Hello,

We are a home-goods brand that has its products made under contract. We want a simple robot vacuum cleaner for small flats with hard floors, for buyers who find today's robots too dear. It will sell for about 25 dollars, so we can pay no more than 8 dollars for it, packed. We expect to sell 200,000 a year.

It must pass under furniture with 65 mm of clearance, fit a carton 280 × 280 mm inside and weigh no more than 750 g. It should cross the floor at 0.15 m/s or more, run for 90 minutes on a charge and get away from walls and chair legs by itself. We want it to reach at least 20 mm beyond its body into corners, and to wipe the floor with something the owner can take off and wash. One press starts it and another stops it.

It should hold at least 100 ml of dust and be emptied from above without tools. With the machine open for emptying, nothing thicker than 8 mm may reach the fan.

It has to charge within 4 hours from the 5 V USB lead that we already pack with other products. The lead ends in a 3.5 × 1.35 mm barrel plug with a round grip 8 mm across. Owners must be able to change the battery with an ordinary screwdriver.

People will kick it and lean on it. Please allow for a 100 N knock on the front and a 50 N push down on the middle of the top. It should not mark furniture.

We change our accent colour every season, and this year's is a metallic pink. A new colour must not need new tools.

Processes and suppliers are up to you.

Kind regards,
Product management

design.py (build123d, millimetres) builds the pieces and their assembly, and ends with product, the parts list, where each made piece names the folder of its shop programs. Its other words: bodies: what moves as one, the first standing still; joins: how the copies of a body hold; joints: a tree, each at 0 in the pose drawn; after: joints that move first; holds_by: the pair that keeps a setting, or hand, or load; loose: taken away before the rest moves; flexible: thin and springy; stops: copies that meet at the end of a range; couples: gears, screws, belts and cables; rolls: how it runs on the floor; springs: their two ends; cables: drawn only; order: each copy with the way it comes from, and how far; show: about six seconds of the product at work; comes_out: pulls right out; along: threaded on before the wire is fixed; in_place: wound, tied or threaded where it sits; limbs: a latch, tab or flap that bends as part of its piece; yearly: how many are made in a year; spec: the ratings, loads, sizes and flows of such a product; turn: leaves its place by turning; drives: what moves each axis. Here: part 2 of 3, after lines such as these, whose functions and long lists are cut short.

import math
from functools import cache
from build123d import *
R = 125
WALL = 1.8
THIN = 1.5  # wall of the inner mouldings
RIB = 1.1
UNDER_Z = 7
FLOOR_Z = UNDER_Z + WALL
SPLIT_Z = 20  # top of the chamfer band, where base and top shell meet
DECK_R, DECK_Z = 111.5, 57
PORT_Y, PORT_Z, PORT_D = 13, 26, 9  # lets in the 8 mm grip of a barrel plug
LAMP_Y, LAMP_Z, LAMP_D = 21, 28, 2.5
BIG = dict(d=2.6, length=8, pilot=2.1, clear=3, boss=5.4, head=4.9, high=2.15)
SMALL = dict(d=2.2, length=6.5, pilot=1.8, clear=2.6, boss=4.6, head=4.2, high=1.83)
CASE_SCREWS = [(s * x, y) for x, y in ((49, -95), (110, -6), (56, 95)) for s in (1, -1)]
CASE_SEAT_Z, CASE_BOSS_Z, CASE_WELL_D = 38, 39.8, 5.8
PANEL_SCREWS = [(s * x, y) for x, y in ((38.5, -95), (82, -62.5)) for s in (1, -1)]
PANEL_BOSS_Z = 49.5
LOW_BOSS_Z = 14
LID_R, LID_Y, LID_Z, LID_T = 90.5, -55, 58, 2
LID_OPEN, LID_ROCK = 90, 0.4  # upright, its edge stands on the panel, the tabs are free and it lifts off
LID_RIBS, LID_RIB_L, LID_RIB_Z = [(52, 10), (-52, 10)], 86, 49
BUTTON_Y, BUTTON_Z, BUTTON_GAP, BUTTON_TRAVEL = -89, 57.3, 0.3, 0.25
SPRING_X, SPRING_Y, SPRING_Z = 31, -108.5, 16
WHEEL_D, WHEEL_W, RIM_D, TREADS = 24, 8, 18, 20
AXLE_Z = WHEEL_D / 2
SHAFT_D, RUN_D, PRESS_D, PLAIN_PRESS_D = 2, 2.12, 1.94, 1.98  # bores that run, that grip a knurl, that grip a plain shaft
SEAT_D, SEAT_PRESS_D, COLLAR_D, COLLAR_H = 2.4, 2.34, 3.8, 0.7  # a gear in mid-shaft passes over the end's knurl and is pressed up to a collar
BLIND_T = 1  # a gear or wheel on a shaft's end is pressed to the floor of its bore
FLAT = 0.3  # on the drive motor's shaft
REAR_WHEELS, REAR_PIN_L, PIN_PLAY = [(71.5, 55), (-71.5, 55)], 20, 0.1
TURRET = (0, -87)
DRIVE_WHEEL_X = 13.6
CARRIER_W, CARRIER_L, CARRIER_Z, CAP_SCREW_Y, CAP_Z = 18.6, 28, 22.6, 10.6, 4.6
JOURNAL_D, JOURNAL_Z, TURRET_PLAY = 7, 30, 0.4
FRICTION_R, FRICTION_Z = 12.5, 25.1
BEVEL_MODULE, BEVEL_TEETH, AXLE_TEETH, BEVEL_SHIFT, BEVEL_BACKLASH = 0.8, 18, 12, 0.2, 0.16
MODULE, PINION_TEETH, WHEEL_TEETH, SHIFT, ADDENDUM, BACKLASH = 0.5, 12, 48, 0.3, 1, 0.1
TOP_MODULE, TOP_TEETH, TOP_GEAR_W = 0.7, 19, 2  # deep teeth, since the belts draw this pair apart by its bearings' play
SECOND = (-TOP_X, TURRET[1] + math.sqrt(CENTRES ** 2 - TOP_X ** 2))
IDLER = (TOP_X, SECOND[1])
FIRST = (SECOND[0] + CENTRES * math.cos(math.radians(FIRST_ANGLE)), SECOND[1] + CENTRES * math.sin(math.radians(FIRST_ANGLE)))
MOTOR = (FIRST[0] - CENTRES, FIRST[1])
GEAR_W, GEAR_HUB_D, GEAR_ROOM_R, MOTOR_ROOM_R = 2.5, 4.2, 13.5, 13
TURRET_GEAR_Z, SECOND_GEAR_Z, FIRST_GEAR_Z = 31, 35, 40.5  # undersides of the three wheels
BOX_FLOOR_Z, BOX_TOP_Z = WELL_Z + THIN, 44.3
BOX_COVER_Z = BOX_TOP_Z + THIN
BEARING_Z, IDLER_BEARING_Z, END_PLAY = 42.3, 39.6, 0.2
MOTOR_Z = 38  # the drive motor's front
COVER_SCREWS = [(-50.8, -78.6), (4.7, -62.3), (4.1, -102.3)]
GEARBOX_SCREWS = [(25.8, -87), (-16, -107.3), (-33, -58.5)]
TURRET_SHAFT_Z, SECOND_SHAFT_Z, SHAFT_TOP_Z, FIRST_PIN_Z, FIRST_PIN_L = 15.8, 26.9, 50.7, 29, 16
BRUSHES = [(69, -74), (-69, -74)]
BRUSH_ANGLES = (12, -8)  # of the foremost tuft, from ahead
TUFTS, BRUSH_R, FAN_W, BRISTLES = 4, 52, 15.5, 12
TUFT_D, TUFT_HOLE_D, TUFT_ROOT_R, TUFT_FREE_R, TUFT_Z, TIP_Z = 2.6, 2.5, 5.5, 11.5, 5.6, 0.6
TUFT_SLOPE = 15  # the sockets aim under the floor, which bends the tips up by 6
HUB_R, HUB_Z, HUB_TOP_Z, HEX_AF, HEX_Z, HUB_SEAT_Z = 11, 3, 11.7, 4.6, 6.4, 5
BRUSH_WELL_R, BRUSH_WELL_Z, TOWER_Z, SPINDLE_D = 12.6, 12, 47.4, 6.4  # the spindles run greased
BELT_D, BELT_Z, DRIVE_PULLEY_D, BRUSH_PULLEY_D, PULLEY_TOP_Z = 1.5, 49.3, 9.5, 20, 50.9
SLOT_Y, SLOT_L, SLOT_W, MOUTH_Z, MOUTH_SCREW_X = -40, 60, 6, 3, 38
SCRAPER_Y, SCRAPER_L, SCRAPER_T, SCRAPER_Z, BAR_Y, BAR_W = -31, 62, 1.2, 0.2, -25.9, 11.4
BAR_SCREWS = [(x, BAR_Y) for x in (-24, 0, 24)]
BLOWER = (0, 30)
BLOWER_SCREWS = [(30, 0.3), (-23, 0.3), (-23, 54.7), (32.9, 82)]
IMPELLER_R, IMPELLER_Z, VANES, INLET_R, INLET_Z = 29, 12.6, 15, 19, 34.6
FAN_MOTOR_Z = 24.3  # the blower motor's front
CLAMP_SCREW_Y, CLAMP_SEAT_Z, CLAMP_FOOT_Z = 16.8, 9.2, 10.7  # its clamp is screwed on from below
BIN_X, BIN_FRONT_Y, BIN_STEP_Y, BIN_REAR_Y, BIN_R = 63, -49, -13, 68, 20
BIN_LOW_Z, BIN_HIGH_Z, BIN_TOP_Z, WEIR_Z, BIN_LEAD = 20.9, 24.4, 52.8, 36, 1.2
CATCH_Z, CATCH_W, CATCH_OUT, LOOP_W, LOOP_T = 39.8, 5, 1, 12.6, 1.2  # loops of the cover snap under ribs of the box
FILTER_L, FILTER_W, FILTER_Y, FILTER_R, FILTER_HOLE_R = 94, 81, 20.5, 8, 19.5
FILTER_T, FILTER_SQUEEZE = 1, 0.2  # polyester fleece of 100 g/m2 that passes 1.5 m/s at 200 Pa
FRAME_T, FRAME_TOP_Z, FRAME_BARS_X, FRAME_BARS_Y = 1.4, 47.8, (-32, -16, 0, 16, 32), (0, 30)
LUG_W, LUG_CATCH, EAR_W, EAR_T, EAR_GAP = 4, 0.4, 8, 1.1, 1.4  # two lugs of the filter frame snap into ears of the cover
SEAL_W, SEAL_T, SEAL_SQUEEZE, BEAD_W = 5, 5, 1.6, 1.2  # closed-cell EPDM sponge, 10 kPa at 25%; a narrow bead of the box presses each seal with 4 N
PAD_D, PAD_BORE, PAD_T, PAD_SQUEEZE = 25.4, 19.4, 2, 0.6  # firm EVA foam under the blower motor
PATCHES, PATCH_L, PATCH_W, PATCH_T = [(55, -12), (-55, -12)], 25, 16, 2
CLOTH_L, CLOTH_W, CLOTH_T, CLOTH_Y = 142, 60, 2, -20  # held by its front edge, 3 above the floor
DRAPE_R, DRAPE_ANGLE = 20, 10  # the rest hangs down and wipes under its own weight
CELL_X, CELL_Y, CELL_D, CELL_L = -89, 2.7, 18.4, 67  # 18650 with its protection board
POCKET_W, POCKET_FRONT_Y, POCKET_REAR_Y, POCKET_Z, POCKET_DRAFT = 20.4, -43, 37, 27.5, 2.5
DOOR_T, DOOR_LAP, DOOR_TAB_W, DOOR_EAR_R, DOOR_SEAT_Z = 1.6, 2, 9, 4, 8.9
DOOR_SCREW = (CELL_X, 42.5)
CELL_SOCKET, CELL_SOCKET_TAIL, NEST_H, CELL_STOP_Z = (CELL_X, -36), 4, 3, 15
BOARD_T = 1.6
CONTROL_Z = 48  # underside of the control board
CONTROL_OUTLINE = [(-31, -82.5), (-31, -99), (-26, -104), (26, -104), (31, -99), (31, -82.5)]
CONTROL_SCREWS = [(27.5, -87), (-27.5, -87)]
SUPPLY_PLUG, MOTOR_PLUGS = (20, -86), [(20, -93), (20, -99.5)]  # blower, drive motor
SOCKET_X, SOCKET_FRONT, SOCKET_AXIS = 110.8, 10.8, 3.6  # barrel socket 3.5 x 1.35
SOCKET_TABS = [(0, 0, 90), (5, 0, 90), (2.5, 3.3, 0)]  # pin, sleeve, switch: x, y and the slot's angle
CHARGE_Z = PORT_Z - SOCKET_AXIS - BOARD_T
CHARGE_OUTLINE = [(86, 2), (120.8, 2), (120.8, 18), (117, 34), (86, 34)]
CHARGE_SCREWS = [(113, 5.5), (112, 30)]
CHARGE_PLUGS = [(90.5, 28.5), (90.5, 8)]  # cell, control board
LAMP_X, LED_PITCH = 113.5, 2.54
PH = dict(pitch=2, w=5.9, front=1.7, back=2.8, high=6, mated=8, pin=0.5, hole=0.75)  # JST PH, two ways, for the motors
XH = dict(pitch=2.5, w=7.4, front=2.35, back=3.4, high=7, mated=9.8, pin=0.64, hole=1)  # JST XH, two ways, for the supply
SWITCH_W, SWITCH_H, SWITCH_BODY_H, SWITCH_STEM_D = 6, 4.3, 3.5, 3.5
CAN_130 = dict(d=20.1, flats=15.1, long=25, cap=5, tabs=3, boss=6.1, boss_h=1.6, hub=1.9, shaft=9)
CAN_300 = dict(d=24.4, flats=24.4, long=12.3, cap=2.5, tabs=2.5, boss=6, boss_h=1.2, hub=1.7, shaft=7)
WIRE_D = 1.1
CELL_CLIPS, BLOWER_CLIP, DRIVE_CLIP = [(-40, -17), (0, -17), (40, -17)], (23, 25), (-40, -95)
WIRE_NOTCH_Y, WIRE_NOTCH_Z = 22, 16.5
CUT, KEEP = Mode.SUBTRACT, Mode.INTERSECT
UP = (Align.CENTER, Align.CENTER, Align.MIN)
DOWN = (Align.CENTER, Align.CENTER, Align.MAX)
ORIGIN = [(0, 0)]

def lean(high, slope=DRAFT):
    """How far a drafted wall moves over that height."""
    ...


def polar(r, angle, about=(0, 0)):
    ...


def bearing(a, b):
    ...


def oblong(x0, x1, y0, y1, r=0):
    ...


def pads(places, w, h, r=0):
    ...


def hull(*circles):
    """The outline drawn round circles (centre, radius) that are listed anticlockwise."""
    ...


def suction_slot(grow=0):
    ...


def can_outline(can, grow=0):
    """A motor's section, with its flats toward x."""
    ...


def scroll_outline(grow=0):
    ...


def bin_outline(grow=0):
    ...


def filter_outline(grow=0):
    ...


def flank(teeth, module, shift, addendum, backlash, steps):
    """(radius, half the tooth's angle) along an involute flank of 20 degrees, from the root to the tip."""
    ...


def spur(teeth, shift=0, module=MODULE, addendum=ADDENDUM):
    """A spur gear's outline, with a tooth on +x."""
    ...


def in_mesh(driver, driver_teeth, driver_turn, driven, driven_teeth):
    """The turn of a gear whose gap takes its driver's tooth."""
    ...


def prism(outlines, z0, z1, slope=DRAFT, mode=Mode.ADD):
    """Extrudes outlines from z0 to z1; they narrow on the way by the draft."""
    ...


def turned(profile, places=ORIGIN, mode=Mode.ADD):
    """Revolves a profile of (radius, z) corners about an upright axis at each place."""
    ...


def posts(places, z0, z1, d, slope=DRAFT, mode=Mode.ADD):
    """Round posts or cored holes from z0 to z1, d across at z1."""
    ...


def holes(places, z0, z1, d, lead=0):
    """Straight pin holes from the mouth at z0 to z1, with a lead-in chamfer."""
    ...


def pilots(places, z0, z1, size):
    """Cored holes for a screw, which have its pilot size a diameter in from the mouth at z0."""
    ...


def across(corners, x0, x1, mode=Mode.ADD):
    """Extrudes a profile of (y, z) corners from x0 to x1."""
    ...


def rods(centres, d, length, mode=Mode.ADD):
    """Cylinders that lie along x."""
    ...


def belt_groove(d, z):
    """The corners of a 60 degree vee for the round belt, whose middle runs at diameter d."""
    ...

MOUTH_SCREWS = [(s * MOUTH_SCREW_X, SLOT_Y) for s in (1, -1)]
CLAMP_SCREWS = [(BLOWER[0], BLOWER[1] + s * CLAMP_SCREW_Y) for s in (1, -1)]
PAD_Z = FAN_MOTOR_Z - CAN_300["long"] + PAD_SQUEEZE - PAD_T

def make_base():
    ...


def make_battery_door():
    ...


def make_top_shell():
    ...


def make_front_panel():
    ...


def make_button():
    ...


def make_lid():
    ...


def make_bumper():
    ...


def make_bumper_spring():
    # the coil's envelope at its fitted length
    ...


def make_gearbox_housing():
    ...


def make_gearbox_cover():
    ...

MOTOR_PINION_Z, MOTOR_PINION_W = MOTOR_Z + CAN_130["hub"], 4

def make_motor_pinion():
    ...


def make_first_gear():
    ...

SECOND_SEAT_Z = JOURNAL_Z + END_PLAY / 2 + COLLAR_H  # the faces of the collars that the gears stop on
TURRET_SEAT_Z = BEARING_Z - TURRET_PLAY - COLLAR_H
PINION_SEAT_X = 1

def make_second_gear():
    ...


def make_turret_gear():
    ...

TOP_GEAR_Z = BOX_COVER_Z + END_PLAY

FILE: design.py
def make_top_gear():
    top, groove = PULLEY_TOP_Z - TOP_GEAR_Z, belt_groove(DRIVE_PULLEY_D, BELT_Z - TOP_GEAR_Z)
    rim, deep = groove[0][0], SHAFT_TOP_Z - TOP_GEAR_Z
    with BuildPart() as gear:
        prism(spur(TOP_TEETH, 0, TOP_MODULE, 1), 0, TOP_GEAR_W, 0)
        turned([(0, TOP_GEAR_W), (rim, TOP_GEAR_W), *groove, (rim, top), (0, top)])
        posts(ORIGIN, top, deep + BLIND_T, GEAR_HUB_D)
        holes(ORIGIN, 0, deep, PRESS_D, 0.3)
    return gear.part


# Each shaft from its first end on: (diameter, up to where), in the product's heights, the axle along x.
AXLE_X = DRIVE_WHEEL_X + WHEEL_W / 2 - BLIND_T
IDLER_SHAFT_Z = IDLER_BEARING_Z - END_PLAY - 1
TURRET_SHAFT = TURRET_SHAFT_Z, [(SHAFT_D, JOURNAL_Z + 1), (SEAT_D, TURRET_SEAT_Z), (COLLAR_D, TURRET_SEAT_Z + COLLAR_H), (SHAFT_D, BOX_COVER_Z)]
SECOND_SHAFT = SECOND_SHAFT_Z, [(SHAFT_D, SECOND_SEAT_Z - COLLAR_H), (COLLAR_D, SECOND_SEAT_Z), (SEAT_D, BEARING_Z - 1), (SHAFT_D, SHAFT_TOP_Z)]
IDLER_SHAFT = IDLER_SHAFT_Z, [(COLLAR_D - 0.2, IDLER_BEARING_Z - END_PLAY), (SHAFT_D, SHAFT_TOP_Z)]
DRIVE_AXLE = -AXLE_X, [(SHAFT_D, PINION_SEAT_X - COLLAR_H), (COLLAR_D, PINION_SEAT_X), (SEAT_D, CARRIER_W / 2 - THIN - 0.8), (SHAFT_D, AXLE_X)]


def shaft_profile(start, steps):
    """Both ends are chamfered; a seat rises from the shaft by a cone, and a collar is square."""
    c, first, (last_d, end) = 0.3, steps[0][0] / 2, steps[-1]
    corners = [(0, start), (first - c, start), (first, start + c)]
    for (d, z), (next_d, _) in zip(steps, steps[1:]):
        cone = 0.2 * ({d, next_d} == {SHAFT_D, SEAT_D})
        corners += [(d / 2, z - cone), (next_d / 2, z + cone)]
    return [(r, round(z - start, 2)) for r, z in [*corners, (last_d / 2, end - c), (last_d / 2 - c, end), (0, end)]]


def steel_shaft(start, steps):
    with BuildPart() as shaft:
        turned(shaft_profile(start, steps))
    return shaft.part


def make_turret_shaft():
    return steel_shaft(*TURRET_SHAFT)


def make_second_shaft():
    return steel_shaft(*SECOND_SHAFT)


def make_idler_shaft():
    return steel_shaft(*IDLER_SHAFT)


def make_drive_axle():
    return steel_shaft(*DRIVE_AXLE)


# ================================================================ turret and wheels
def bevel_teeth(teeth, mate, shift, near, far, radius):
    """Straight bevel teeth about z, apex at the origin, between two heights and inside a radius."""
    cone = math.atan2(teeth, mate)
    distance = BEVEL_MODULE * math.hypot(teeth, mate) / 2
    rays = [(r * math.cos(cone) / (distance / math.cos(cone) - r * math.sin(cone)), a / math.cos(cone)) for r, a in flank(teeth / math.cos(cone), BEVEL_MODULE, shift, 1, BEVEL_BACKLASH, 3)]
    tooth = [(r, -a) for r, a in rays] + rays[::-1]
    sections = [Wire.make_polygon([(*polar(r * z, k * 360 / teeth + a), z) for k in range(teeth) for r, a in tooth]) for z in (near, far)]
    add(Solid.make_loft(sections, ruled=True))
    posts(ORIGIN, far, near, 2 * radius, 0, KEEP)


# The teeth push both bevel gears back against the carrier, and there they are in true mesh.
BEVEL_NEAR, BEVEL_FAR, BEVEL_HUB, BEVEL_R = 2.9, 7.3, CARRIER_Z - THIN - AXLE_Z, 7.4
PINION_NEAR, PINION_FAR, PINION_HUB, PINION_R = 4.8, 7.5, CARRIER_W / 2 - THIN + 0.08, 5.6


def make_bevel_gear():
    with BuildPart() as gear:
        bevel_teeth(BEVEL_TEETH, AXLE_TEETH, -BEVEL_SHIFT, BEVEL_NEAR, BEVEL_FAR, BEVEL_R)
        posts(ORIGIN, BEVEL_FAR, BEVEL_HUB, GEAR_HUB_D + 0.8)
        turned([(2.9, BEVEL_FAR), (3.3, BEVEL_FAR - 1.6), (4.2, BEVEL_FAR - 1.6), (6, BEVEL_FAR)], mode=CUT)
        holes(ORIGIN, BEVEL_HUB, TURRET_SHAFT_Z - AXLE_Z, PRESS_D, 0.3)
    return gear.part


def make_axle_pinion():
    with BuildPart() as pinion:
        bevel_teeth(AXLE_TEETH, BEVEL_TEETH, BEVEL_SHIFT, PINION_NEAR, PINION_FAR, PINION_R)
        posts(ORIGIN, PINION_NEAR, PINION_SEAT_X, GEAR_HUB_D + 0.3)
        posts(ORIGIN, PINION_FAR, PINION_HUB, GEAR_HUB_D)
        holes(ORIGIN, PINION_SEAT_X, PINION_HUB, SEAT_PRESS_D, 0.3)
    return pinion.part


CAP_SCREWS = [(0, s * CAP_SCREW_Y) for s in (1, -1)]


def carrier_outline(grow=0):
    return pads(ORIGIN, CARRIER_W + 2 * grow, CARRIER_L + 2 * grow, 6 + grow)


def make_turret_carrier():
    with BuildPart() as carrier:
        prism(carrier_outline(), AXLE_Z, CARRIER_Z)
        prism(carrier_outline(0.1 - THIN), AXLE_Z, CARRIER_Z - THIN, mode=CUT)
        posts(CAP_SCREWS, CARRIER_Z - THIN, AXLE_Z, SMALL["boss"])
        posts(CAP_SCREWS, AXLE_Z, AXLE_Z - 0.6, SMALL["boss"] - 0.8, 10)  # spigots that locate the cap
        turned([(0, CARRIER_Z), (JOURNAL_D / 2, CARRIER_Z), (JOURNAL_D / 2, JOURNAL_Z - 0.6), (JOURNAL_D / 2 - 0.4, JOURNAL_Z - 0.2), (0, JOURNAL_Z - 0.2)])
        prism(pads([(0, s * FRICTION_R) for s in (1, -1)], 5, 2, 0.6), CARRIER_Z, FRICTION_Z)  # they bear the friction ring
        posts(ORIGIN, JOURNAL_Z - 0.2, CARRIER_Z + 2, JOURNAL_D - 3.2, mode=CUT)
        holes(ORIGIN, CARRIER_Z + 2, CARRIER_Z - THIN, RUN_D, 0.3)
        pilots(CAP_SCREWS, AXLE_Z - 0.6, CARRIER_Z - THIN, SMALL)
        rods([(0, 0, AXLE_Z)], RUN_D, CARRIER_W + 2, CUT)
    return carrier.part


def make_turret_cap():
    plate_z = AXLE_Z - WALL
    with BuildPart() as cap:
        prism(carrier_outline(), AXLE_Z, plate_z, 0)
        prism(pads(ORIGIN, CARRIER_W, 2 * PINION_R + 4, 1.5), plate_z, CAP_Z)
        chamfer([e for e in cap.edges().group_by(Axis.Z)[0]], 0.8)
        prism(pads(ORIGIN, CARRIER_W - 2 * THIN + 0.2, 2 * PINION_R + 1), AXLE_Z, CAP_Z + 1.4, mode=CUT)
        posts(CAP_SCREWS, AXLE_Z, AXLE_Z - 0.7, SMALL["boss"] - 0.7, 10, CUT)
        holes(CAP_SCREWS, plate_z, AXLE_Z, SMALL["clear"])
        rods([(0, 0, AXLE_Z)], RUN_D, CARRIER_W + 2, CUT)
    return cap.part


def tyre_seat(grow=0):
    """The rim's outline, with the bead that keeps the tyre on."""
    r, w = RIM_D / 2 + grow, WHEEL_W / 2
    return [(r - 0.05, -w), (r, -1.2), (r + 0.5, -0.6), (r + 0.5, 0.6), (r, 1.2), (r - 0.05, w)]


def wheel_hub():
    r, w, web, boss = RIM_D / 2 - 1.3, WHEEL_W / 2, 0.7, GEAR_HUB_D / 2 + 0.2
    turned([(0, -w), (boss, -w), (boss + 0.1, -web), (r - 0.1, -web), (r, -w), *tyre_seat(), (r, w), (r - 0.1, web), (boss + 0.1, web), (boss, w), (0, w)])


def make_drive_wheel():
    with BuildPart() as wheel:
        wheel_hub()
        holes(ORIGIN, -WHEEL_W / 2, WHEEL_W / 2 - BLIND_T, PRESS_D, 0.3)
    return wheel.part


def make_rear_wheel():
    with BuildPart() as wheel:
        wheel_hub()
        for s in (1, -1):
            holes(ORIGIN, s * WHEEL_W / 2, 0, RUN_D + 0.08, 0.3)
    return wheel.part


def make_tyre():
    r, w = WHEEL_D / 2, WHEEL_W / 2
    with BuildPart() as tyre:
        turned([*tyre_seat(-0.2), (r, w), (r, -w)])
        fillet([e for e in tyre.edges().filter_by(GeomType.CIRCLE) if e.radius == r], 1.6)
        for z, phase in ((w, 0), (-w, 180 / TREADS)):
            prism([oblong(r - 0.6, r + 1, -0.55, 0.55).rotate(Axis.Z, phase + k * 360 / TREADS) for k in range(TREADS)], z, math.copysign(0.6, z), 0, CUT)
    return tyre.part


# ================================================================ brushes
def hexagon(across_flats):
    with BuildSketch() as outline:
        RegularPolygon(across_flats / 2, 6, major_radius=False)
    return outline.sketch


def make_brush_spindle():
    groove, top_r = belt_groove(BRUSH_PULLEY_D, BELT_Z), SPINDLE_D / 2 + lean(TOWER_Z - BRUSH_WELL_Z)
    rim, core_z = groove[0][0], HUB_TOP_Z + 1.5
    with BuildPart() as spindle:
        turned([(0, HUB_TOP_Z), (SPINDLE_D / 2, HUB_TOP_Z), (top_r, TOWER_Z), (top_r + 1.4, TOWER_Z), (top_r + 1.4, TOWER_Z + 0.2), (rim, TOWER_Z + 0.2), *groove, (rim, PULLEY_TOP_Z), (0, PULLEY_TOP_Z)])
        with BuildSketch(mode=Mode.PRIVATE) as pockets:
            Circle(rim - 2.8)
            Circle(top_r + 0.3, mode=CUT)
            Rectangle(2 * rim, 1.2, mode=CUT)
            Rectangle(1.2, 2 * rim, mode=CUT)
        prism(pockets.sketch, PULLEY_TOP_Z, TOWER_Z + 1.6, 0, CUT)
        prism(hexagon(HEX_AF), HUB_TOP_Z, HEX_Z)
        posts(ORIGIN, PULLEY_TOP_Z, core_z, SPINDLE_D - 2.8, mode=CUT)
        pilots(ORIGIN, HEX_Z, core_z, SMALL)
    return spindle.part


TUFT_ROOT_Z = TUFT_Z + lean(TUFT_FREE_R - TUFT_ROOT_R, TUFT_SLOPE)
TUFT_ROOT = Pos(TUFT_ROOT_R, 0, TUFT_ROOT_Z) * Rot(0, 90 + TUFT_SLOPE, 0)  # its z points out of the socket on +x


def brush_hub_blank():
    """As moulded; the tufting machine drills the sockets."""
    floor_z, rim_z, boss_r = HUB_Z + 1.3, HUB_TOP_Z - 1, HEX_AF / 2 + 1.7
    with BuildPart() as hub:
        turned([(0, HUB_Z), (HUB_R - 1.2, HUB_Z), (HUB_R - 0.2, HUB_Z + 0.8), (HUB_R, rim_z), (HUB_R - 1.3, rim_z), (HUB_R - 1.6, floor_z + 0.3), (boss_r + 0.2, floor_z), (boss_r, HUB_TOP_Z), (0, HUB_TOP_Z)])
        prism([oblong(boss_r - 1, HUB_R - 1, -2.3, 2.3).rotate(Axis.Z, k * 360 / TUFTS) for k in range(TUFTS)], floor_z, TUFT_ROOT_Z + 2.2)
        prism(hexagon(HEX_AF + 0.2), HUB_TOP_Z, HEX_Z - 0.1, mode=CUT)
        holes(ORIGIN, HUB_Z, HUB_SEAT_Z, SMALL["head"] + 0.8)
        holes(ORIGIN, HUB_SEAT_Z, HEX_Z, SMALL["clear"])
    return hub.part


def make_brush_hub():
    r = TUFT_HOLE_D / 2
    with BuildPart() as hub:
        add(brush_hub_blank())
        with PolarLocations(0, TUFTS):
            with Locations(TUFT_ROOT):
                Cylinder(r, HUB_R, align=UP, mode=CUT)
                Cone(0, r, 0.6 * r, align=DOWN, mode=CUT)
    return hub.part


def bristle_section(x, z, half_width, half_high, ridge):
    """A cut across the tuft, ribbed where the outer bristles lie."""
    steps = 2 * BRISTLES
    upper = [(half_width * (2 * k / steps - 1), half_high * math.sqrt(1 - 0.92 * (2 * k / steps - 1) ** 2) * (1 - ridge * (k % 2 == 0))) for k in range(steps + 1)]
    return Wire.make_polygon([(x, y, z + h) for y, h in upper] + [(x, y, z - h) for y, h in upper[::-1]])


def make_tuft():
    """Lies along +x from the brush's axis."""
    half, start = TUFT_D / 2 - 0.12, TUFT_FREE_R - 0.4
    free, start_z = BRUSH_R - start, TUFT_Z + lean(TUFT_FREE_R - start, TUFT_SLOPE)
    lift = TIP_Z - start_z + lean(free, TUFT_SLOPE)
    height = lambda t: start_z - lean(t * free, TUFT_SLOPE) + lift * t * t * (3 - t) / 2
    with BuildPart() as tuft:
        with Locations(TUFT_ROOT):
            Cylinder(TUFT_D / 2, (TUFT_FREE_R - TUFT_ROOT_R) / math.cos(math.radians(TUFT_SLOPE)), align=UP)
        add(Solid.make_loft([bristle_section(start + t * free, height(t), half - 0.1 + t * (FAN_W / 2 - half), half + t * (TIP_Z - half), 0.05 + 0.3 * t) for t in (0, 1 / 3, 2 / 3, 1)]))
    return tuft.part


BELT_CENTRES = math.dist(IDLER, BRUSHES[0])


def make_belt():
    r1, r2 = DRIVE_PULLEY_D / 2, BRUSH_PULLEY_D / 2
    slope = math.degrees(math.asin((r2 - r1) / BELT_CENTRES))
    far = (BELT_CENTRES, 0)
    with BuildPart() as belt:
        with BuildLine() as middle:
            run = Line(polar(r1, 90 + slope), polar(r2, 90 + slope, far))
            ThreePointArc(run @ 1, polar(r2, 0, far), polar(r2, -90 - slope, far))
            Line(polar(r2, -90 - slope, far), polar(r1, -90 - slope))
            ThreePointArc(polar(r1, -90 - slope), (-r1, 0), run @ 0)
        with BuildSketch(Plane(run @ 0, z_dir=run % 0)):
            Circle(BELT_D / 2)
        sweep(path=middle.wire())
    return belt.part


# ================================================================ air path
MOUTH_TOP_Z = LOW_BOSS_Z + THIN


def make_suction_mouth():
    with BuildPart() as mouth:
        with BuildSketch(mode=Mode.PRIVATE) as flange:
            add(suction_slot(SEAL_W))
            add(hull((MOUTH_SCREWS[1], 3), (MOUTH_SCREWS[0], 3)))
        prism(flange.sketch, LOW_BOSS_Z, MOUTH_TOP_Z, 0)
        prism(suction_slot(THIN), LOW_BOSS_Z, MOUTH_Z)
        prism(suction_slot(), MOUTH_TOP_Z, MOUTH_Z, mode=CUT)
        holes(MOUTH_SCREWS, LOW_BOSS_Z, MOUTH_TOP_Z, SMALL["clear"])
    return mouth.part


SCRAPER_TOP_Z = FLOOR_Z + THIN


def make_scraper():
    with BuildPart() as scraper:
        prism(pads([(0, BAR_Y)], SCRAPER_L, BAR_W), FLOOR_Z, SCRAPER_TOP_Z, 0)
        prism(pads([(0, SCRAPER_Y)], SCRAPER_L, SCRAPER_T), FLOOR_Z, SCRAPER_Z)
        holes(BAR_SCREWS, FLOOR_Z, SCRAPER_TOP_Z, SMALL["boss"] + 0.4)
    return scraper.part


def make_scraper_clamp():
    bite_z = SCRAPER_TOP_Z - 0.2
    with BuildPart() as bar:
        prism(pads([(0, BAR_Y)], SCRAPER_L, BAR_W, 2), bite_z, LOW_BOSS_Z + THIN)
        prism(pads([(0, BAR_Y)], SCRAPER_L - 2 * THIN, BAR_W - 2 * THIN, 1), bite_z, LOW_BOSS_Z, mode=CUT)
        holes(BAR_SCREWS, LOW_BOSS_Z, LOW_BOSS_Z + THIN, SMALL["clear"])
    return bar.part


def make_motor_clamp():
    can_r, feet, top = CAN_300["d"] / 2, [(x - BLOWER[0], y - BLOWER[1]) for x, y in CLAMP_SCREWS], CLAMP_SEAT_Z + SMALL["length"] + 1.8
    with BuildPart() as clamp:
        posts(feet, LOW_BOSS_Z, top, SMALL["boss"])
        posts(feet, LOW_BOSS_Z, CLAMP_FOOT_Z, SMALL["boss"])
        prism(pads(ORIGIN, 2.4, 2 * CLAMP_SCREW_Y), LOW_BOSS_Z, top)
        turned([(0, LOW_BOSS_Z), (can_r + 1.6, LOW_BOSS_Z), (can_r + 1.4, FAN_MOTOR_Z + 0.2), (can_r + 0.4, FAN_MOTOR_Z + 1.2), (0, FAN_MOTOR_Z + 1.2)])
        posts(ORIGIN, LOW_BOSS_Z, FAN_MOTOR_Z, 2 * can_r + 0.3, mode=CUT)
        holes(ORIGIN, FAN_MOTOR_Z, FAN_MOTOR_Z + 1.2, CAN_300["boss"] + 0.15, 0.3)
        pilots(feet, CLAMP_FOOT_Z, top - 1.1, SMALL)
    return clamp.part


SHROUD = [(IMPELLER_R + 2.5, SPLIT_Z), (IMPELLER_R + 1.2, 22), (INLET_R, 30.6)]  # the blower cover's inside


def make_impeller():
    under = [(2.4, 28.2), (14.2, 26.3), (20.4, 18.2), (IMPELLER_R, IMPELLER_Z)]
    over = [(IMPELLER_R, IMPELLER_Z + 1.4), (21.3, 19.2), (15, 27.5), (2.3, 29.5)]
    hub_z, nose_z = FAN_MOTOR_Z + CAN_300["hub"], FAN_MOTOR_Z + CAN_300["shaft"] + BLIND_T
    with BuildPart() as impeller:
        # vanes curve backward; it turns anticlockwise seen from above
        with BuildSketch(mode=Mode.PRIVATE) as vane:
            with BuildLine():
                camber = ThreePointArc(polar(15, 0), polar(23, -13), polar(IMPELLER_R + 1.5, -32))
            SlotArc(camber, 1.7)
        prism([vane.sketch.rotate(Axis.Z, k * 360 / VANES) for k in range(VANES)], IMPELLER_Z, 30, 1.2)
        turned([(17, 24), (20.8, 18.8), (IMPELLER_R - 0.3, IMPELLER_Z + 0.9), (IMPELLER_R - 0.5, 22.2), (19.5, 28.6), (17.2, 28.6)], mode=KEEP)
        turned([(0, hub_z), (2.3, hub_z), *under, *over, (2.2, nose_z), (0, nose_z)])
        holes(ORIGIN, hub_z, nose_z - BLIND_T, PRESS_D, 0.3)  # pressed home on the bench, with an anvil under the motor's rear bearing
    return impeller.part


def make_blower_cover():
    top, guard_z = SPLIT_Z + THIN, INLET_Z - THIN
    with BuildPart() as cover:
        with BuildSketch(mode=Mode.PRIVATE) as plate:
            add(scroll_outline(THIN + 0.3))
            with Locations(*BLOWER_SCREWS):
                Circle(BIG["boss"] / 2 + 0.5)
            Circle(R - WALL - 0.3, mode=KEEP)
        prism(plate.sketch, SPLIT_Z, top, 0)
        turned([(0, top), (IMPELLER_R + 3.3, top), (IMPELLER_R + 2.3, 23.1), (INLET_R + SEAL_W + 0.1, 28.7), (INLET_R + SEAL_W, INLET_Z), (0, INLET_Z)], [BLOWER])
        turned([(0, SPLIT_Z), *SHROUD, (INLET_R - 0.1, guard_z), (0, guard_z)], [BLOWER], CUT)
        turned([(INLET_R + 1.3, 27), (INLET_R + 3.7, 27), (INLET_R + 3.5, guard_z), (INLET_R + 1.5, guard_z)], [BLOWER], CUT)  # cores out the seal's seat
        with BuildSketch(mode=Mode.PRIVATE) as guard:
            with Locations(BLOWER):
                Circle(INLET_R - 0.1)
                Circle(12.2, mode=CUT)
                Circle(10.8)
                Circle(4, mode=CUT)
                with PolarLocations(0, 4, angular_range=180):
                    Rectangle(2 * INLET_R, 1.3, mode=CUT)
        prism(guard.sketch, guard_z, INLET_Z, 0, CUT)
        holes(BLOWER_SCREWS, SPLIT_Z, top, BIG["clear"])
    return cover.part


def make_mouth_seal():
    with BuildPart() as seal:
        prism(suction_slot(SEAL_W) - suction_slot(), 0, SEAL_T, 0)
    return seal.part


def make_blower_seal():
    with BuildPart() as seal:
        Cylinder(INLET_R + SEAL_W, SEAL_T, align=UP)
        Cylinder(INLET_R, SEAL_T, align=UP, mode=CUT)
    return seal.part


def make_motor_pad():
    with BuildPart() as pad:
        Cylinder(PAD_D / 2, PAD_T, align=UP)
        Cylinder(PAD_BORE / 2, PAD_T, align=UP, mode=CUT)
    return pad.part


BIN_FLOOR_Z, FRAME_Z = BIN_HIGH_Z + THIN, FRAME_TOP_Z - FRAME_T
FILTER_Z = FRAME_Z - FILTER_T
CHIMNEY_Z = FILTER_Z + FILTER_SQUEEZE
BEAD_IN, BEAD_OUT = (SEAL_W - BEAD_W) / 2, (SEAL_W + BEAD_W) / 2  # from a seal's inner edge


def make_dust_box():
    """Air comes over the weir, drops its dirt, rises through the filter in the cover and leaves down the chimney over the blower."""
    bore, neck, hood = INLET_R + BEAD_IN, INLET_R + BEAD_OUT, INLET_R + SEAL_W + THIN
    bead_z, hood_z, knee_z, foot = INLET_Z + SEAL_T - SEAL_SQUEEZE, INLET_Z + SEAL_T + 0.4, 29.3, IMPELLER_R + 3
    with BuildPart() as box:
        prism(bin_outline(), BIN_TOP_Z, BIN_LOW_Z)
        across([(BIN_STEP_Y, BIN_LOW_Z), (R, BIN_LOW_Z), (R, BIN_HIGH_Z), (BIN_STEP_Y + 1, BIN_HIGH_Z)], -R, R, CUT)
        with BuildPart(mode=CUT):
            prism(bin_outline(-THIN), BIN_TOP_Z, BIN_LOW_Z + THIN)
            across([(BIN_STEP_Y - THIN, BIN_LOW_Z), (R, BIN_LOW_Z), (R, BIN_FLOOR_Z), (BIN_STEP_Y + 1 - THIN, BIN_FLOOR_Z)], -R, R, CUT)
            prism(suction_slot(1.4), BIN_LOW_Z, WEIR_Z, mode=CUT)  # the weir keeps dust from falling back
        prism(suction_slot(), BIN_LOW_Z, WEIR_Z, mode=CUT)
        prism(suction_slot(BEAD_OUT) - suction_slot(BEAD_IN), BIN_LOW_Z, MOUTH_TOP_Z + SEAL_T - SEAL_SQUEEZE, 0)
        prism([oblong(s * (BIN_X - 1), s * (BIN_X + CATCH_OUT), -CATCH_W / 2, CATCH_W / 2) for s in (1, -1)], BIN_TOP_Z, CATCH_Z)

        # hood over the blower, and the chimney: its foot is the seal's bead, its top presses into the filter pad
        turned([(0, BIN_FLOOR_Z), (foot + 0.5, BIN_FLOOR_Z), (hood + THIN + 0.2, knee_z + 0.7), (hood + THIN, hood_z + THIN), (neck + 0.2, hood_z + THIN), (neck + 0.1, CHIMNEY_Z), (0, CHIMNEY_Z)], [BLOWER])
        turned([(0, BIN_HIGH_Z), (foot, BIN_HIGH_Z), (hood + 0.2, knee_z), (hood, hood_z), (neck + 0.1, hood_z), (neck, bead_z), (bore, bead_z), (bore - 0.1, CHIMNEY_Z), (0, CHIMNEY_Z)], [BLOWER], CUT)
    return box.part


GRIPS, GRIP_W, GRIP_L = [(s * 16, -34) for s in (1, -1)], 16, 18
EAR_Y, EAR_WINDOW_Z = FILTER_W / 2 + EAR_GAP, FRAME_TOP_Z + 1.5
EAR_INSIDE = [(EAR_Y, EAR_WINDOW_Z), (EAR_Y + 0.05, FRAME_Z - 1), (EAR_Y + 0.6, FRAME_Z - 2.6)]
LOOP_INSIDE = [(BIN_X + 0.05, BIN_TOP_Z), (BIN_X + 0.2, CATCH_Z - 1), (BIN_X + 1.4, CATCH_Z - 3.2)]


def cover_loop():
    """Hangs on the +y side; its flared end leads it over the rib, and a finger prises it off."""
    with BuildPart() as loop:
        across([*LOOP_INSIDE, *[(y + LOOP_T, z) for y, z in LOOP_INSIDE[::-1]]], -LOOP_W / 2, LOOP_W / 2)
        prism(oblong(-CATCH_W / 2 - 0.4, CATCH_W / 2 + 0.4, 0, R), CATCH_Z - 0.15, BIN_TOP_Z, 0, CUT)
    return loop.part


def filter_ear():
    """Hangs on the +y side of the filter's middle, and holds a lug of the frame while the cover is off."""
    with BuildPart() as ear:
        across([(EAR_Y - 0.05, BIN_TOP_Z), *EAR_INSIDE, (EAR_Y + EAR_T + 0.05, EAR_INSIDE[-1][1]), (EAR_Y + EAR_T + 0.15, BIN_TOP_Z)], -EAR_W / 2, EAR_W / 2)
        prism(oblong(-LUG_W / 2 - 0.3, LUG_W / 2 + 0.3, 0, R), FRAME_Z - 0.15, EAR_WINDOW_Z, 0, CUT)
    return ear.part


def make_dust_box_cover():
    top, grip_z, ear = BIN_TOP_Z + THIN, BIN_TOP_Z - 7, LOOP_INSIDE[0][0] + LOOP_T
    with BuildPart() as cover:
        prism(bin_outline() + oblong(-ear, ear, -LOOP_W / 2, LOOP_W / 2), BIN_TOP_Z, top, 0)
        prism(bin_outline(-0.2 - THIN) - bin_outline(-1.4 - THIN), BIN_TOP_Z, BIN_TOP_Z - 3)
        with PolarLocations(0, 2, 90):
            add(cover_loop())
        prism(pads(GRIPS, GRIP_W + 2 * THIN, GRIP_L + 2 * THIN, 6 + THIN), BIN_TOP_Z, grip_z - THIN, 3)  # finger wells to lift the box by
        prism(pads(GRIPS, GRIP_W + 0.2, GRIP_L + 0.2, 6), top, grip_z, 3, CUT)
        prism(pads(LID_RIBS, 4 + 2 * THIN, LID_RIB_L + 4 + 2 * THIN, 1 + THIN), BIN_TOP_Z, LID_RIB_Z - THIN, 3)  # troughs for the lid's ribs
        prism(pads(LID_RIBS, 4.2, LID_RIB_L + 4.2, 1), top, LID_RIB_Z, 3, CUT)

        # wall of the clean room over the filter, ribs that back the frame over the chimney, and the frame's ears
        prism(filter_outline() - filter_outline(-1.3), BIN_TOP_Z, FRAME_TOP_Z)
        prism([Pos(*BLOWER) * oblong(FILTER_HOLE_R - 1, FILTER_HOLE_R + 5, -RIB / 2, RIB / 2).rotate(Axis.Z, 60 * k) for k in range(6)], BIN_TOP_Z, FRAME_TOP_Z)
        add([Pos(0, FILTER_Y) * filter_ear().rotate(Axis.Z, turn) for turn in (0, 180)])
    return cover.part


def make_filter_pad():
    with BuildPart() as pad:
        prism(filter_outline(), 0, FILTER_T, 0)
        holes([BLOWER], 0, FILTER_T, 2 * FILTER_HOLE_R)
    return pad.part


def frame_openings():
    with BuildSketch() as openings:
        add(filter_outline(-2.6))
        with Locations(*[(x, FILTER_Y) for x in FRAME_BARS_X]):
            Rectangle(1.2, FILTER_W, mode=CUT)
        with Locations(*[(0, y) for y in FRAME_BARS_Y]):
            Rectangle(FILTER_L, 1.2, mode=CUT)
        with Locations(BLOWER):
            Circle(FILTER_HOLE_R + 4, mode=CUT)
            Circle(FILTER_HOLE_R)
    return openings.sketch


def make_filter_frame():
    """The pad is bonded under it with its dirty side down; suction draws the pad on the bars, and the frame on the cover's wall."""
    with BuildPart() as frame:
        prism(filter_outline(), 0, FRAME_T, 0)
        prism(pads([(0, FILTER_Y)], LUG_W, 2 * (EAR_Y + 0.05 + LUG_CATCH)), 0, FRAME_T, 0)
        prism(filter_outline(-1.45) - filter_outline(-2.5), FRAME_T, FRAME_T + 1.5, 8)  # lip that leads it into the wall
        prism(frame_openings(), 0, FRAME_T, 0, CUT)
    return frame.part


def make_hook_patch():
    with BuildPart() as patch:
        Box(PATCH_L, PATCH_W, PATCH_T, align=UP)
    return patch.part


CLOTH_Z = UNDER_Z - PATCH_T - CLOTH_T
DRAPE_ARC = math.radians(DRAPE_ANGLE) * DRAPE_R
DRAPE_SLANT = (CLOTH_Z - 2 * DRAPE_R * (1 - math.cos(math.radians(DRAPE_ANGLE)))) / math.sin(math.radians(DRAPE_ANGLE))
CLOTH_HELD = PATCH_W + 1


def make_cloth_pad():
    """Its front edge lies on y = 0."""
    with BuildPart() as cloth:
        with BuildSketch(Plane.YZ):
            with BuildLine():
                held = Line((0, CLOTH_T / 2), (CLOTH_HELD, CLOTH_T / 2))
                down = JernArc(held @ 1, held % 1, DRAPE_R, -DRAPE_ANGLE)
                slant = PolarLine(down @ 1, DRAPE_SLANT, -DRAPE_ANGLE)
                level = JernArc(slant @ 1, slant % 1, DRAPE_R, DRAPE_ANGLE)
                PolarLine(level @ 1, CLOTH_W - CLOTH_HELD - DRAPE_SLANT - 2 * DRAPE_ARC, 0)
            trace(line_width=CLOTH_T)
        extrude(amount=CLOTH_L / 2, both=True)
        upright = cloth.edges().filter_by(Axis.Z).group_by(Axis.Y)
        fillet(upright[0] + upright[-1], 4)
    return cloth.part


# ================================================================ boards
def bare_board(outline, screws):
    with BuildSketch() as blank:
        Polygon(*outline, align=None)
    prism(blank.sketch, 0, BOARD_T, 0)
    holes(screws, 0, BOARD_T, SMALL["clear"])


def header_holes(places, series, angle):
    holes([polar(s * series["pitch"] / 2, angle, at) for at in places for s in (1, -1)], 0, BOARD_T, series["hole"])


def make_control_board():
    with BuildPart() as board:
        bare_board(CONTROL_OUTLINE, CONTROL_SCREWS)
        header_holes([SUPPLY_PLUG], XH, 0)
        header_holes(MOTOR_PLUGS, PH, 0)
    return board.part

def make_charge_board():
    with BuildPart() as board:
        bare_board(CHARGE_OUTLINE, CHARGE_SCREWS)
        header_holes(CHARGE_PLUGS, XH, 90)
        holes([(LAMP_X, LAMP_Y + s * LED_PITCH / 2) for s in (1, -1)], 0, BOARD_T, 0.9)
        prism([Pos(SOCKET_X + x, PORT_Y + y) * hull(((-0.7, 0), 0.4), ((0.7, 0), 0.4)).rotate(Axis.Z, a) for x, y, a in SOCKET_TABS], 0, BOARD_T, 0, CUT)
    return board.part


# ================================================================ bought parts
def motor_can(can, tabs_along):
    """The can's front lies on z = 0, the shaft points to +z."""
    steel = can["long"] - can["cap"]
    with BuildPart() as motor:
        prism(can_outline(can), 0, -steel, 0)
        fillet(motor.faces().sort_by(Axis.Z)[-1].edges(), 0.9)
        prism(can_outline(can, -0.5), -steel, -can["long"], 0)
        Cylinder(can["boss"] / 2, can["boss_h"], align=UP)
        Cylinder(SHAFT_D / 2 + 0.02, 2 * can["boss_h"] + 2, mode=CUT)
        with Locations((0, 0, -can["long"])):
            Cylinder(can["boss"] / 2, can["tabs"] / 2, align=DOWN)
            with PolarLocations(can["d"] / 3, 2, tabs_along):
                Box(0.4, 2, can["tabs"], align=DOWN)
    return motor.part


def motor_shaft(can):
    with BuildPart() as shaft:
        with Locations((0, 0, can["shaft"])):
            Cylinder(SHAFT_D / 2, can["shaft"] + can["boss_h"] + 0.9, align=DOWN)
        chamfer(shaft.edges().group_by(Axis.Z)[-1], 0.2)
    return shaft.part


def make_drive_motor():
    return motor_can(CAN_130, 90)


def make_drive_motor_shaft():
    with BuildPart() as shaft:
        add(motor_shaft(CAN_130))
        prism(oblong(SHAFT_D / 2 - FLAT, SHAFT_D, -SHAFT_D, SHAFT_D), CAN_130["hub"], CAN_130["shaft"], 0, CUT)
    return shaft.part


def make_blower_motor():
    return motor_can(CAN_300, 90)


def make_blower_motor_shaft():
    return motor_shaft(CAN_300)  # knurled, drawn plain


def tapping_screw(size):
    r, head, high, length = size["d"] / 2, size["head"] / 2, size["high"], size["length"]
    with BuildPart() as screw:
        turned([(0, -length), (0.2 * r, -length), (r, 1.6 * r - length), (r, 0), (head, 0), (head, 0.58 * high), (0.67 * head, high), (0, high)])
        with Locations((0, 0, high)):
            Box(head, 0.5, high / 2, align=DOWN, mode=CUT)
            Box(0.5, head, high / 2, align=DOWN, mode=CUT)
    return screw.part


def make_case_screw():
    return tapping_screw(BIG)


def make_small_screw():
    return tapping_screw(SMALL)


def dowel(length):
    with BuildPart() as pin:
        Cylinder(SHAFT_D / 2, length, align=UP)
        chamfer(pin.edges().filter_by(GeomType.CIRCLE), 0.2)
    return pin.part


def make_gear_pin():
    return dowel(FIRST_PIN_L)


def make_wheel_pin():
    return dowel(REAR_PIN_L)


def make_cell():
    with BuildPart() as cell:
        Cylinder(CELL_D / 2, CELL_L, align=UP)
        chamfer(cell.edges().filter_by(GeomType.CIRCLE), 0.5)
    return cell.part


def make_switch():
    with BuildPart() as body:
        Box(SWITCH_W, SWITCH_W, SWITCH_BODY_H, align=UP)
        with GridLocations(7.4, 4.5, 2, 2):
            Box(1.6, 0.7, 0.3, align=UP)
        holes(ORIGIN, SWITCH_BODY_H, SWITCH_BODY_H - 0.8 - BUTTON_TRAVEL, SWITCH_STEM_D + 0.2)
    return body.part


def make_switch_stem():
    with BuildPart() as stem:
        posts(ORIGIN, SWITCH_BODY_H - 0.8, SWITCH_H, SWITCH_STEM_D, 0)
    return stem.part


def make_charging_socket():
    """The centre pin's tab is at the origin and the plug enters from +x."""
    with BuildPart() as socket:
        prism(oblong(-0.7, SOCKET_FRONT, -3.2, 3.2), 0, 6.5, 0)
        rods([(SOCKET_FRONT, 0, SOCKET_AXIS)], 3.9, 17, CUT)
        rods([(SOCKET_FRONT - 5, 0, SOCKET_AXIS)], 1.3, 8)
        for x, y, angle in SOCKET_TABS:
            with Locations(Location((x, y, 1), angle)):
                Box(1.6, 0.3, 4, align=DOWN)
    return socket.part


def make_charge_lamp():
    """Its leads stand at the origin, bent so that it shines along +x."""
    high = LAMP_Z - CHARGE_Z - BOARD_T
    with BuildPart() as lamp:
        rods([(1.8, 0, high)], 3.8, 1)
        rods([(3.5, 0, high)], 3, 3)
        with Locations((5, 0, high)):
            Sphere(1.49)
        for s in (1, -1):
            across([(s * LED_PITCH / 2 + y, z) for y, z in ((-0.25, -2.5), (0.25, -2.5), (0.25, high + 0.25), (-0.25, high + 0.25))], -0.25, 0.25)
            with Locations((0.7, s * LED_PITCH / 2, high)):
                Box(1.9, 0.5, 0.5)
    return lamp.part


def jst_body(series, shrink=0):
    return oblong(shrink - series["w"] / 2, series["w"] / 2 - shrink, shrink - series["back"], series["front"] - shrink)


def jst_socket(series, tail):
    prism(jst_body(series), -tail, series["high"], 0)
    prism([jst_body(series, 0.5), oblong(-0.6, 0.6, 1, series["front"] + 0.3)], 1.8, series["high"], 0, CUT)


def jst_header(series):
    with BuildPart() as header:
        jst_socket(series, 0)
        prism(pads([(s * series["pitch"] / 2, 0) for s in (1, -1)], series["pin"], series["pin"]), -3.4, 1, 0)
    return header.part


def jst_plug(series):
    with BuildPart() as plug:
        prism([jst_body(series, 0.48), oblong(-0.5, 0.5, 1, series["front"])], 1.8, series["high"], 0)  # the rib is its key
        prism(jst_body(series), series["high"], series["mated"], 0)
    return plug.part


def make_header():
    return jst_header(PH)


def make_plug():
    return jst_plug(PH)


def make_supply_header():
    return jst_header(XH)


def make_supply_plug():
    return jst_plug(XH)


def make_cell_socket():
    with BuildPart() as socket:
        jst_socket(XH, CELL_SOCKET_TAIL)
    return socket.part


# ================================================================ places
def on(at, z=0, turn=0):
    return Location((*at, z), turn)


def from_below(at, z):
    return Pos(*at, z) * Rot(180, 0, 0)


def along_x(x, y, z, turn=0):
    return Pos(x, y, z) * Rot(0, 90, 0) * Rot(0, 0, turn)


FIRST_TURN = in_mesh(MOTOR, PINION_TEETH, 0, FIRST, WHEEL_TEETH)
SECOND_TURN = in_mesh(FIRST, PINION_TEETH, FIRST_TURN, SECOND, WHEEL_TEETH)
TURRET_TURN = in_mesh(SECOND, PINION_TEETH, SECOND_TURN, TURRET, WHEEL_TEETH)
IDLER_TURN = in_mesh(SECOND, TOP_TEETH, 0, IDLER, TOP_TEETH)
DRIVE_WHEELS = [(s * DRIVE_WHEEL_X, TURRET[1]) for s in (1, -1)]
BRUSH_PLACES = [on(at, 0, angle - 90) for at, angle in zip(BRUSHES, BRUSH_ANGLES)]
CONTROL_TOP, CHARGE_TOP = CONTROL_Z + BOARD_T, CHARGE_Z + BOARD_T
HEADER_PLACES = [from_below(at, CONTROL_Z) * Rot(0, 0, 180) for at in MOTOR_PLUGS]
SUPPLY_PLACES = [from_below(SUPPLY_PLUG, CONTROL_Z) * Rot(0, 0, 180), *[on(at, CHARGE_TOP, 90) for at in CHARGE_PLUGS]]
CELL_SOCKET_PLACE = from_below(CELL_SOCKET, POCKET_Z - CELL_SOCKET_TAIL)
CELL_Z = UNDER_Z + DOOR_T + CELL_D / 2
SMALL_SCREWS = {
    "cover": [on(at, BOX_COVER_Z) for at in COVER_SCREWS],
    "cap": [from_below((TURRET[0] + x, TURRET[1] + y), AXLE_Z - WALL) for x, y in CAP_SCREWS],
    "mouth": [on(at, MOUTH_TOP_Z) for at in MOUTH_SCREWS],
    "scraper": [on(at, LOW_BOSS_Z + THIN) for at in BAR_SCREWS],
    "clamp": [from_below(at, CLAMP_SEAT_Z) for at in CLAMP_SCREWS],
    "charge": [on(at, CHARGE_TOP) for at in CHARGE_SCREWS],
    "control": [from_below(at, CONTROL_Z) for at in CONTROL_SCREWS],
    "panel": [from_below(at, PANEL_BOSS_Z - 1.2) for at in PANEL_SCREWS],
    "brush": [from_below(at, HUB_SEAT_Z) for at in BRUSHES],
    "door": [from_below(DOOR_SCREW, DOOR_SEAT_Z)],
}
BIG_SCREWS = {
    "gearbox": [on(at, BOX_FLOOR_Z) for at in GEARBOX_SCREWS],
    "blower": [on(at, SPLIT_Z + THIN) for at in BLOWER_SCREWS],
    "case": [from_below(at, CASE_SEAT_Z) for at in CASE_SCREWS],
}

if __name__ == "__main__":
    tyre, tuft, belt, top_gear, spring = make_tyre(), make_tuft(), make_belt(), make_top_gear(), make_bumper_spring()
    drive_wheel, rear_wheel, wheel_pin, spindle, hub = make_drive_wheel(), make_rear_wheel(), make_wheel_pin(), make_brush_spindle(), make_brush_hub()
    small_screw, case_screw, header, plug, patch = make_small_screw(), make_case_screw(), make_header(), make_plug(), make_hook_patch()
    supply_header, supply_plug = make_supply_header(), make_supply_plug()
    assembly = Compound(children=[
        Location() * make_base(),  # Base-1
        Location() * make_top_shell(),  # Top shell-1
        Location() * make_front_panel(),  # Front panel-1
        Location() * make_button(),  # Button-1
        Location() * make_lid(),  # Lid-1
        Location() * make_bumper(),  # Bumper-1
        *[Pos(s * SPRING_X, SPRING_Y, SPRING_Z) * Rot(-90, 0, 0) * spring for s in (1, -1)],  # Bumper spring
        Location() * make_gearbox_housing(),  # Gearbox housing-1
        Location() * make_gearbox_cover(),  # Gearbox cover-1
        on(MOTOR, MOTOR_Z) * make_drive_motor(),  # Drive motor-1
        on(MOTOR, MOTOR_Z) * make_drive_motor_shaft(),  # Drive motor shaft-1
        on(MOTOR, MOTOR_PINION_Z) * make_motor_pinion(),  # Motor pinion-1
        on(FIRST, FIRST_PIN_Z) * make_gear_pin(),  # Gear pin-1
        on(FIRST, FIRST_GEAR_Z, FIRST_TURN) * make_first_gear(),  # First gear-1
        on(SECOND, SECOND_GEAR_Z, SECOND_TURN) * make_second_gear(),  # Second gear-1
        on(SECOND, SECOND_SHAFT_Z) * make_second_shaft(),  # Second shaft-1
        on(TURRET, TURRET_GEAR_Z, TURRET_TURN) * make_turret_gear(),  # Turret gear-1
        on(TURRET, TURRET_SHAFT_Z) * make_turret_shaft(),  # Turret shaft-1
        on(IDLER, IDLER_SHAFT_Z) * make_idler_shaft(),  # Idler shaft-1
        on(SECOND, TOP_GEAR_Z) * top_gear,  # Top gear-1
        on(IDLER, TOP_GEAR_Z, IDLER_TURN) * top_gear,  # Top gear-2
        on(TURRET) * make_turret_carrier(),  # Turret carrier-1
        on(TURRET) * make_turret_cap(),  # Turret cap-1
        on(TURRET, AXLE_Z) * make_bevel_gear(),  # Bevel gear-1
        along_x(*TURRET, AXLE_Z, 180 / AXLE_TEETH) * make_axle_pinion(),  # Axle pinion-1
        along_x(-AXLE_X, TURRET[1], AXLE_Z) * make_drive_axle(),  # Drive axle-1
        *[Pos(x, y, AXLE_Z) * Rot(0, math.copysign(90, x), 0) * drive_wheel for x, y in DRIVE_WHEELS],  # Drive wheel
        *[along_x(*at, AXLE_Z) * rear_wheel for at in REAR_WHEELS],  # Rear wheel
        *[along_x(*at, AXLE_Z) * tyre for at in DRIVE_WHEELS + REAR_WHEELS],  # Tyre
        *[along_x(x - REAR_PIN_L / 2, y, AXLE_Z) * wheel_pin for x, y in REAR_WHEELS],  # Wheel pin
        *[place * spindle for place in BRUSH_PLACES],  # Brush spindle
        *[place * hub for place in BRUSH_PLACES],  # Brush hub
        *[place * Rot(0, 0, k * 360 / TUFTS) * tuft for place in BRUSH_PLACES for k in range(TUFTS)],  # Bristle tuft
        *[on(gear, BELT_Z, bearing(gear, brush)) * belt for gear, brush in zip((IDLER, SECOND), BRUSHES)],  # Belt
        Location() * make_suction_mouth(),  # Suction mouth-1
        Location() * make_scraper(),  # Scraper-1
        Location() * make_scraper_clamp(),  # Scraper clamp-1
        on(BLOWER, PAD_Z) * make_motor_pad(),  # Motor pad-1
        on(BLOWER, FAN_MOTOR_Z, 90) * make_blower_motor(),  # Blower motor-1
        on(BLOWER, FAN_MOTOR_Z) * make_blower_motor_shaft(),  # Blower motor shaft-1
        on(BLOWER) * make_motor_clamp(),  # Motor clamp-1
        on(BLOWER) * make_impeller(),  # Impeller-1
        Location() * make_blower_cover(),  # Blower cover-1
        Pos(0, 0, MOUTH_TOP_Z) * make_mouth_seal(),  # Mouth seal-1
        on(BLOWER, INLET_Z) * make_blower_seal(),  # Blower seal-1
        Location() * make_dust_box(),  # Dust box-1
        Location() * make_dust_box_cover(),  # Dust box cover-1
        Pos(0, 0, FILTER_Z) * make_filter_pad(),  # Filter pad-1
        Pos(0, 0, FRAME_Z) * make_filter_frame(),  # Filter frame-1
        Pos(CELL_X, CELL_Y - CELL_L / 2, CELL_Z) * Rot(-90, 0, 0) * make_cell(),  # Cell-1
        Location() * make_battery_door(),  # Battery door-1
        Pos(0, 0, CONTROL_Z) * make_control_board(),  # Control board-1
        Pos(0, BUTTON_Y, CONTROL_TOP) * make_switch(),  # Switch-1
        Pos(0, BUTTON_Y, CONTROL_TOP) * make_switch_stem(),  # Switch stem-1
        Pos(0, 0, CHARGE_Z) * make_charge_board(),  # Charge board-1
        Pos(SOCKET_X, PORT_Y, CHARGE_TOP) * make_charging_socket(),  # Charging socket-1
        Pos(LAMP_X, LAMP_Y, CHARGE_TOP) * make_charge_lamp(),  # Charge lamp-1
        *[place * header for place in HEADER_PLACES],  # Header
        *[place * plug for place in HEADER_PLACES],  # Plug
        *[place * supply_header for place in SUPPLY_PLACES],  # Supply header
        CELL_SOCKET_PLACE * make_cell_socket(),  # Cell socket-1
        *[place * supply_plug for place in [*SUPPLY_PLACES, CELL_SOCKET_PLACE]],  # Supply plug
        *[on(at, UNDER_Z - PATCH_T) * patch for at in PATCHES],  # Hook patch
        Pos(0, CLOTH_Y, CLOTH_Z) * make_cloth_pad(),  # Cloth pad-1
        *[place * small_screw for places in SMALL_SCREWS.values() for place in places],  # Small screw
        *[place * case_screw for places in BIG_SCREWS.values() for place in places],  # Case screw
    ])


# ================================================================ product
def copies(name, *numbers):
    return [f"{name}-{n}" for n in numbers]


def screws(use):
    name, uses = ("Small screw", SMALL_SCREWS) if use in SMALL_SCREWS else ("Case screw", BIG_SCREWS)
    return [f"{name}-{n + 1}" for n, key in enumerate(key for key, places in uses.items() for _ in places) if key == use]


def made(name, material, finish, **more):
    return {name: {"folder": name.lower().replace(" ", "_"), "material": material, "finish": finish, **more}}


def hinge(name, parent, at, axis, **more):
    return {"name": name, "type": "hinge", "on": parent, "moves": name, "at": list(at), "axis": axis, **more}


def put(names, way, travel=70):
    return {"put": names if isinstance(names, list) else [names], "from": way, "travel": travel}


def wire(colour, way_out, points, way_in):
    ends = {0: [way_out], len(points) - 1: [way_in]}
    return {"d": WIRE_D, "finish": f"{colour} plastic", "through": [["frame", list(point), *ends.get(k, [])] for k, point in enumerate(points)]}


# Each lead is two wires: side is 1 for the red one and -1 for the black one. Those to the control board have slack to tilt the top shell up.
def cell_tail(side):
    (x, y), pin, mouth_z = CELL_SOCKET, XH["pitch"] / 2, POCKET_Z - CELL_SOCKET_TAIL - XH["mated"]
    route = [(7, CELL_Y - CELL_L / 2, 22), (7, y + 1.5, 22), (7, y - 2.2, 20.3), (7, y - 3.5, 17), (7, y - 3.5, mouth_z), (6.2, y - 3, mouth_z - 2.4), (4.1, y - 1.8, mouth_z - 3.4), (2.1, y - 0.5, mouth_z - 2.4), (pin, y, mouth_z)]
    return AHEAD, [(x + side * out, along, z) for out, along, z in route], Z


def cell_lead(side):
    """A loop over the pocket gives 45 of slack: plug and socket come out with the cell, and are parted in the hand."""
    (x, y), (from_x, from_y), run_y, low, off, pin = CHARGE_PLUGS[0], CELL_SOCKET, CELL_CLIPS[0][1], FLOOR_Z + 1.2, WIRE_D / 2 * side, XH["pitch"] / 2 * side
    route = [(from_x + pin, from_y, POCKET_Z), (from_x + pin, from_y + 1, 37), (from_x + side, -28, 46), (-85 + side, -14 - off, 47), (-78, -10 - side, 43), (-74 - off, -18, 34), (-72 - off, -26 + off, 24), (-64 - off, -23 + off, low + 2)]
    route += [(clip, run_y + off, low) for clip in (-52, -44, -20, 20, 44, 52)]
    route += [(68 - off, -6 + off, 14), (76 - side, 16 - off, 28), (x - 7, y - pin, 41), (x, y - pin, CHARGE_TOP + XH["mated"])]
    return Z, route, BELOW


def supply_lead(side):
    (x, y), (to_x, to_y), off, pin = CHARGE_PLUGS[1], SUPPLY_PLUG, 0.7 * side, XH["pitch"] / 2 * side
    route = [(x, y - pin, CHARGE_TOP + XH["mated"]), (x - 1 + off, y - 6 - side, 41 - off), (88 + off, -12, 32), (86 + off, -24, 17), (79 + off, -38, 16), (70 + off, -48 - off, 30), (58 + off, -58 - off, 41)]
    route += [(45 + off, -68 - off, 36), (28, to_y + 4 - off, 31.5), (to_x + pin, to_y, CONTROL_Z - XH["mated"])]
    return Z, route, Z


def blower_lead(side):
    (x, y), (clip_x, clip_y), off, low = MOTOR_PLUGS[0], BLOWER_CLIP, -WIRE_D / 2 * side, FLOOR_Z + 1.1
    tab = (BLOWER[0] + side * CAN_300["d"] / 3, BLOWER[1] - 0.2, low)
    route = [(x + side, y, CONTROL_Z - PH["mated"]), (x + 7, y + off, 32.5 - off), (38 - off, -84 + off, 27), (48 - off, -62, 17), (53 - off, -40, 13.5), (54 - off, -10, 14), (52 - off, 12 - off, 17)]
    route += [(43, WIRE_NOTCH_Y - off, 18), (37, WIRE_NOTCH_Y - off, 17.5), (clip_x + 7, clip_y - off, low + 0.4), (clip_x + 3, clip_y - off, low), (clip_x - 5, clip_y - off, low)]
    route += ([] if side > 0 else [(6, 25.5, low), (-3, 24.8, low)]) + [tab]
    return BELOW, route, [-0.7, 0.7, 0]


def drive_lead(side):
    (x, y), (clip_x, clip_y), off, low = MOTOR_PLUGS[1], DRIVE_CLIP, WIRE_D / 2 * side, FLOOR_Z + 1.3
    tab = (MOTOR[0] - 0.2, MOTOR[1] - side * CAN_130["d"] / 3, low + 0.3)
    route = [(x + side, y, CONTROL_Z - PH["mated"]), (x + side, y - 3, 33 - off), (x - 4 + off, y - 9 - off, 33 - off), (11, -111 - off, 42), (4, -112 - off, 42), (-3, -112 - off, 33), (-10, -112 - off, 33), (-17, -110 - off, 43), (-25, -107 - off, 43)]
    route += [(-33 + off, -104 - off, 32), (-38.5 + off, -103 - off, 17), (clip_x + off, clip_y - 5, low + 0.8), (clip_x + off, clip_y - 2, low), (clip_x + off, clip_y + 2, low)]
    route += ([] if side > 0 else [(clip_x + off, -80, low)]) + [tab]
    return BELOW, route, [0.6, 0.8, 0]


X, Y, Z, BACK_X, AHEAD, BELOW = [1, 0, 0], [0, 1, 0], [0, 0, 1], [-1, 0, 0], [0, -1, 0], [0, 0, -1]
BLACK, INNER, WHITE, ROSE = "#2b2b2d plastic", "black plastic", "white plastic", "#fbc7ad paint"
POM = "acetal (POM)"
DRIVE_MOTOR = "small brushed DC motor 130, 3.7 V, 9000 rpm free, 1.2 W, with a flat on its shaft and a 100 nF suppression capacitor"
BLOWER_MOTOR = "small brushed DC motor 300, 3.7 V, 11000 rpm free, 1.6 W, with a knurled shaft and a 100 nF suppression capacitor"
SWITCH = "tactile switch 6 x 6 x 4.3, surface mount, 1.6 N"
LID_PIVOT = [0, LID_Y - LID_ROCK, DECK_Z - LID_ROCK]
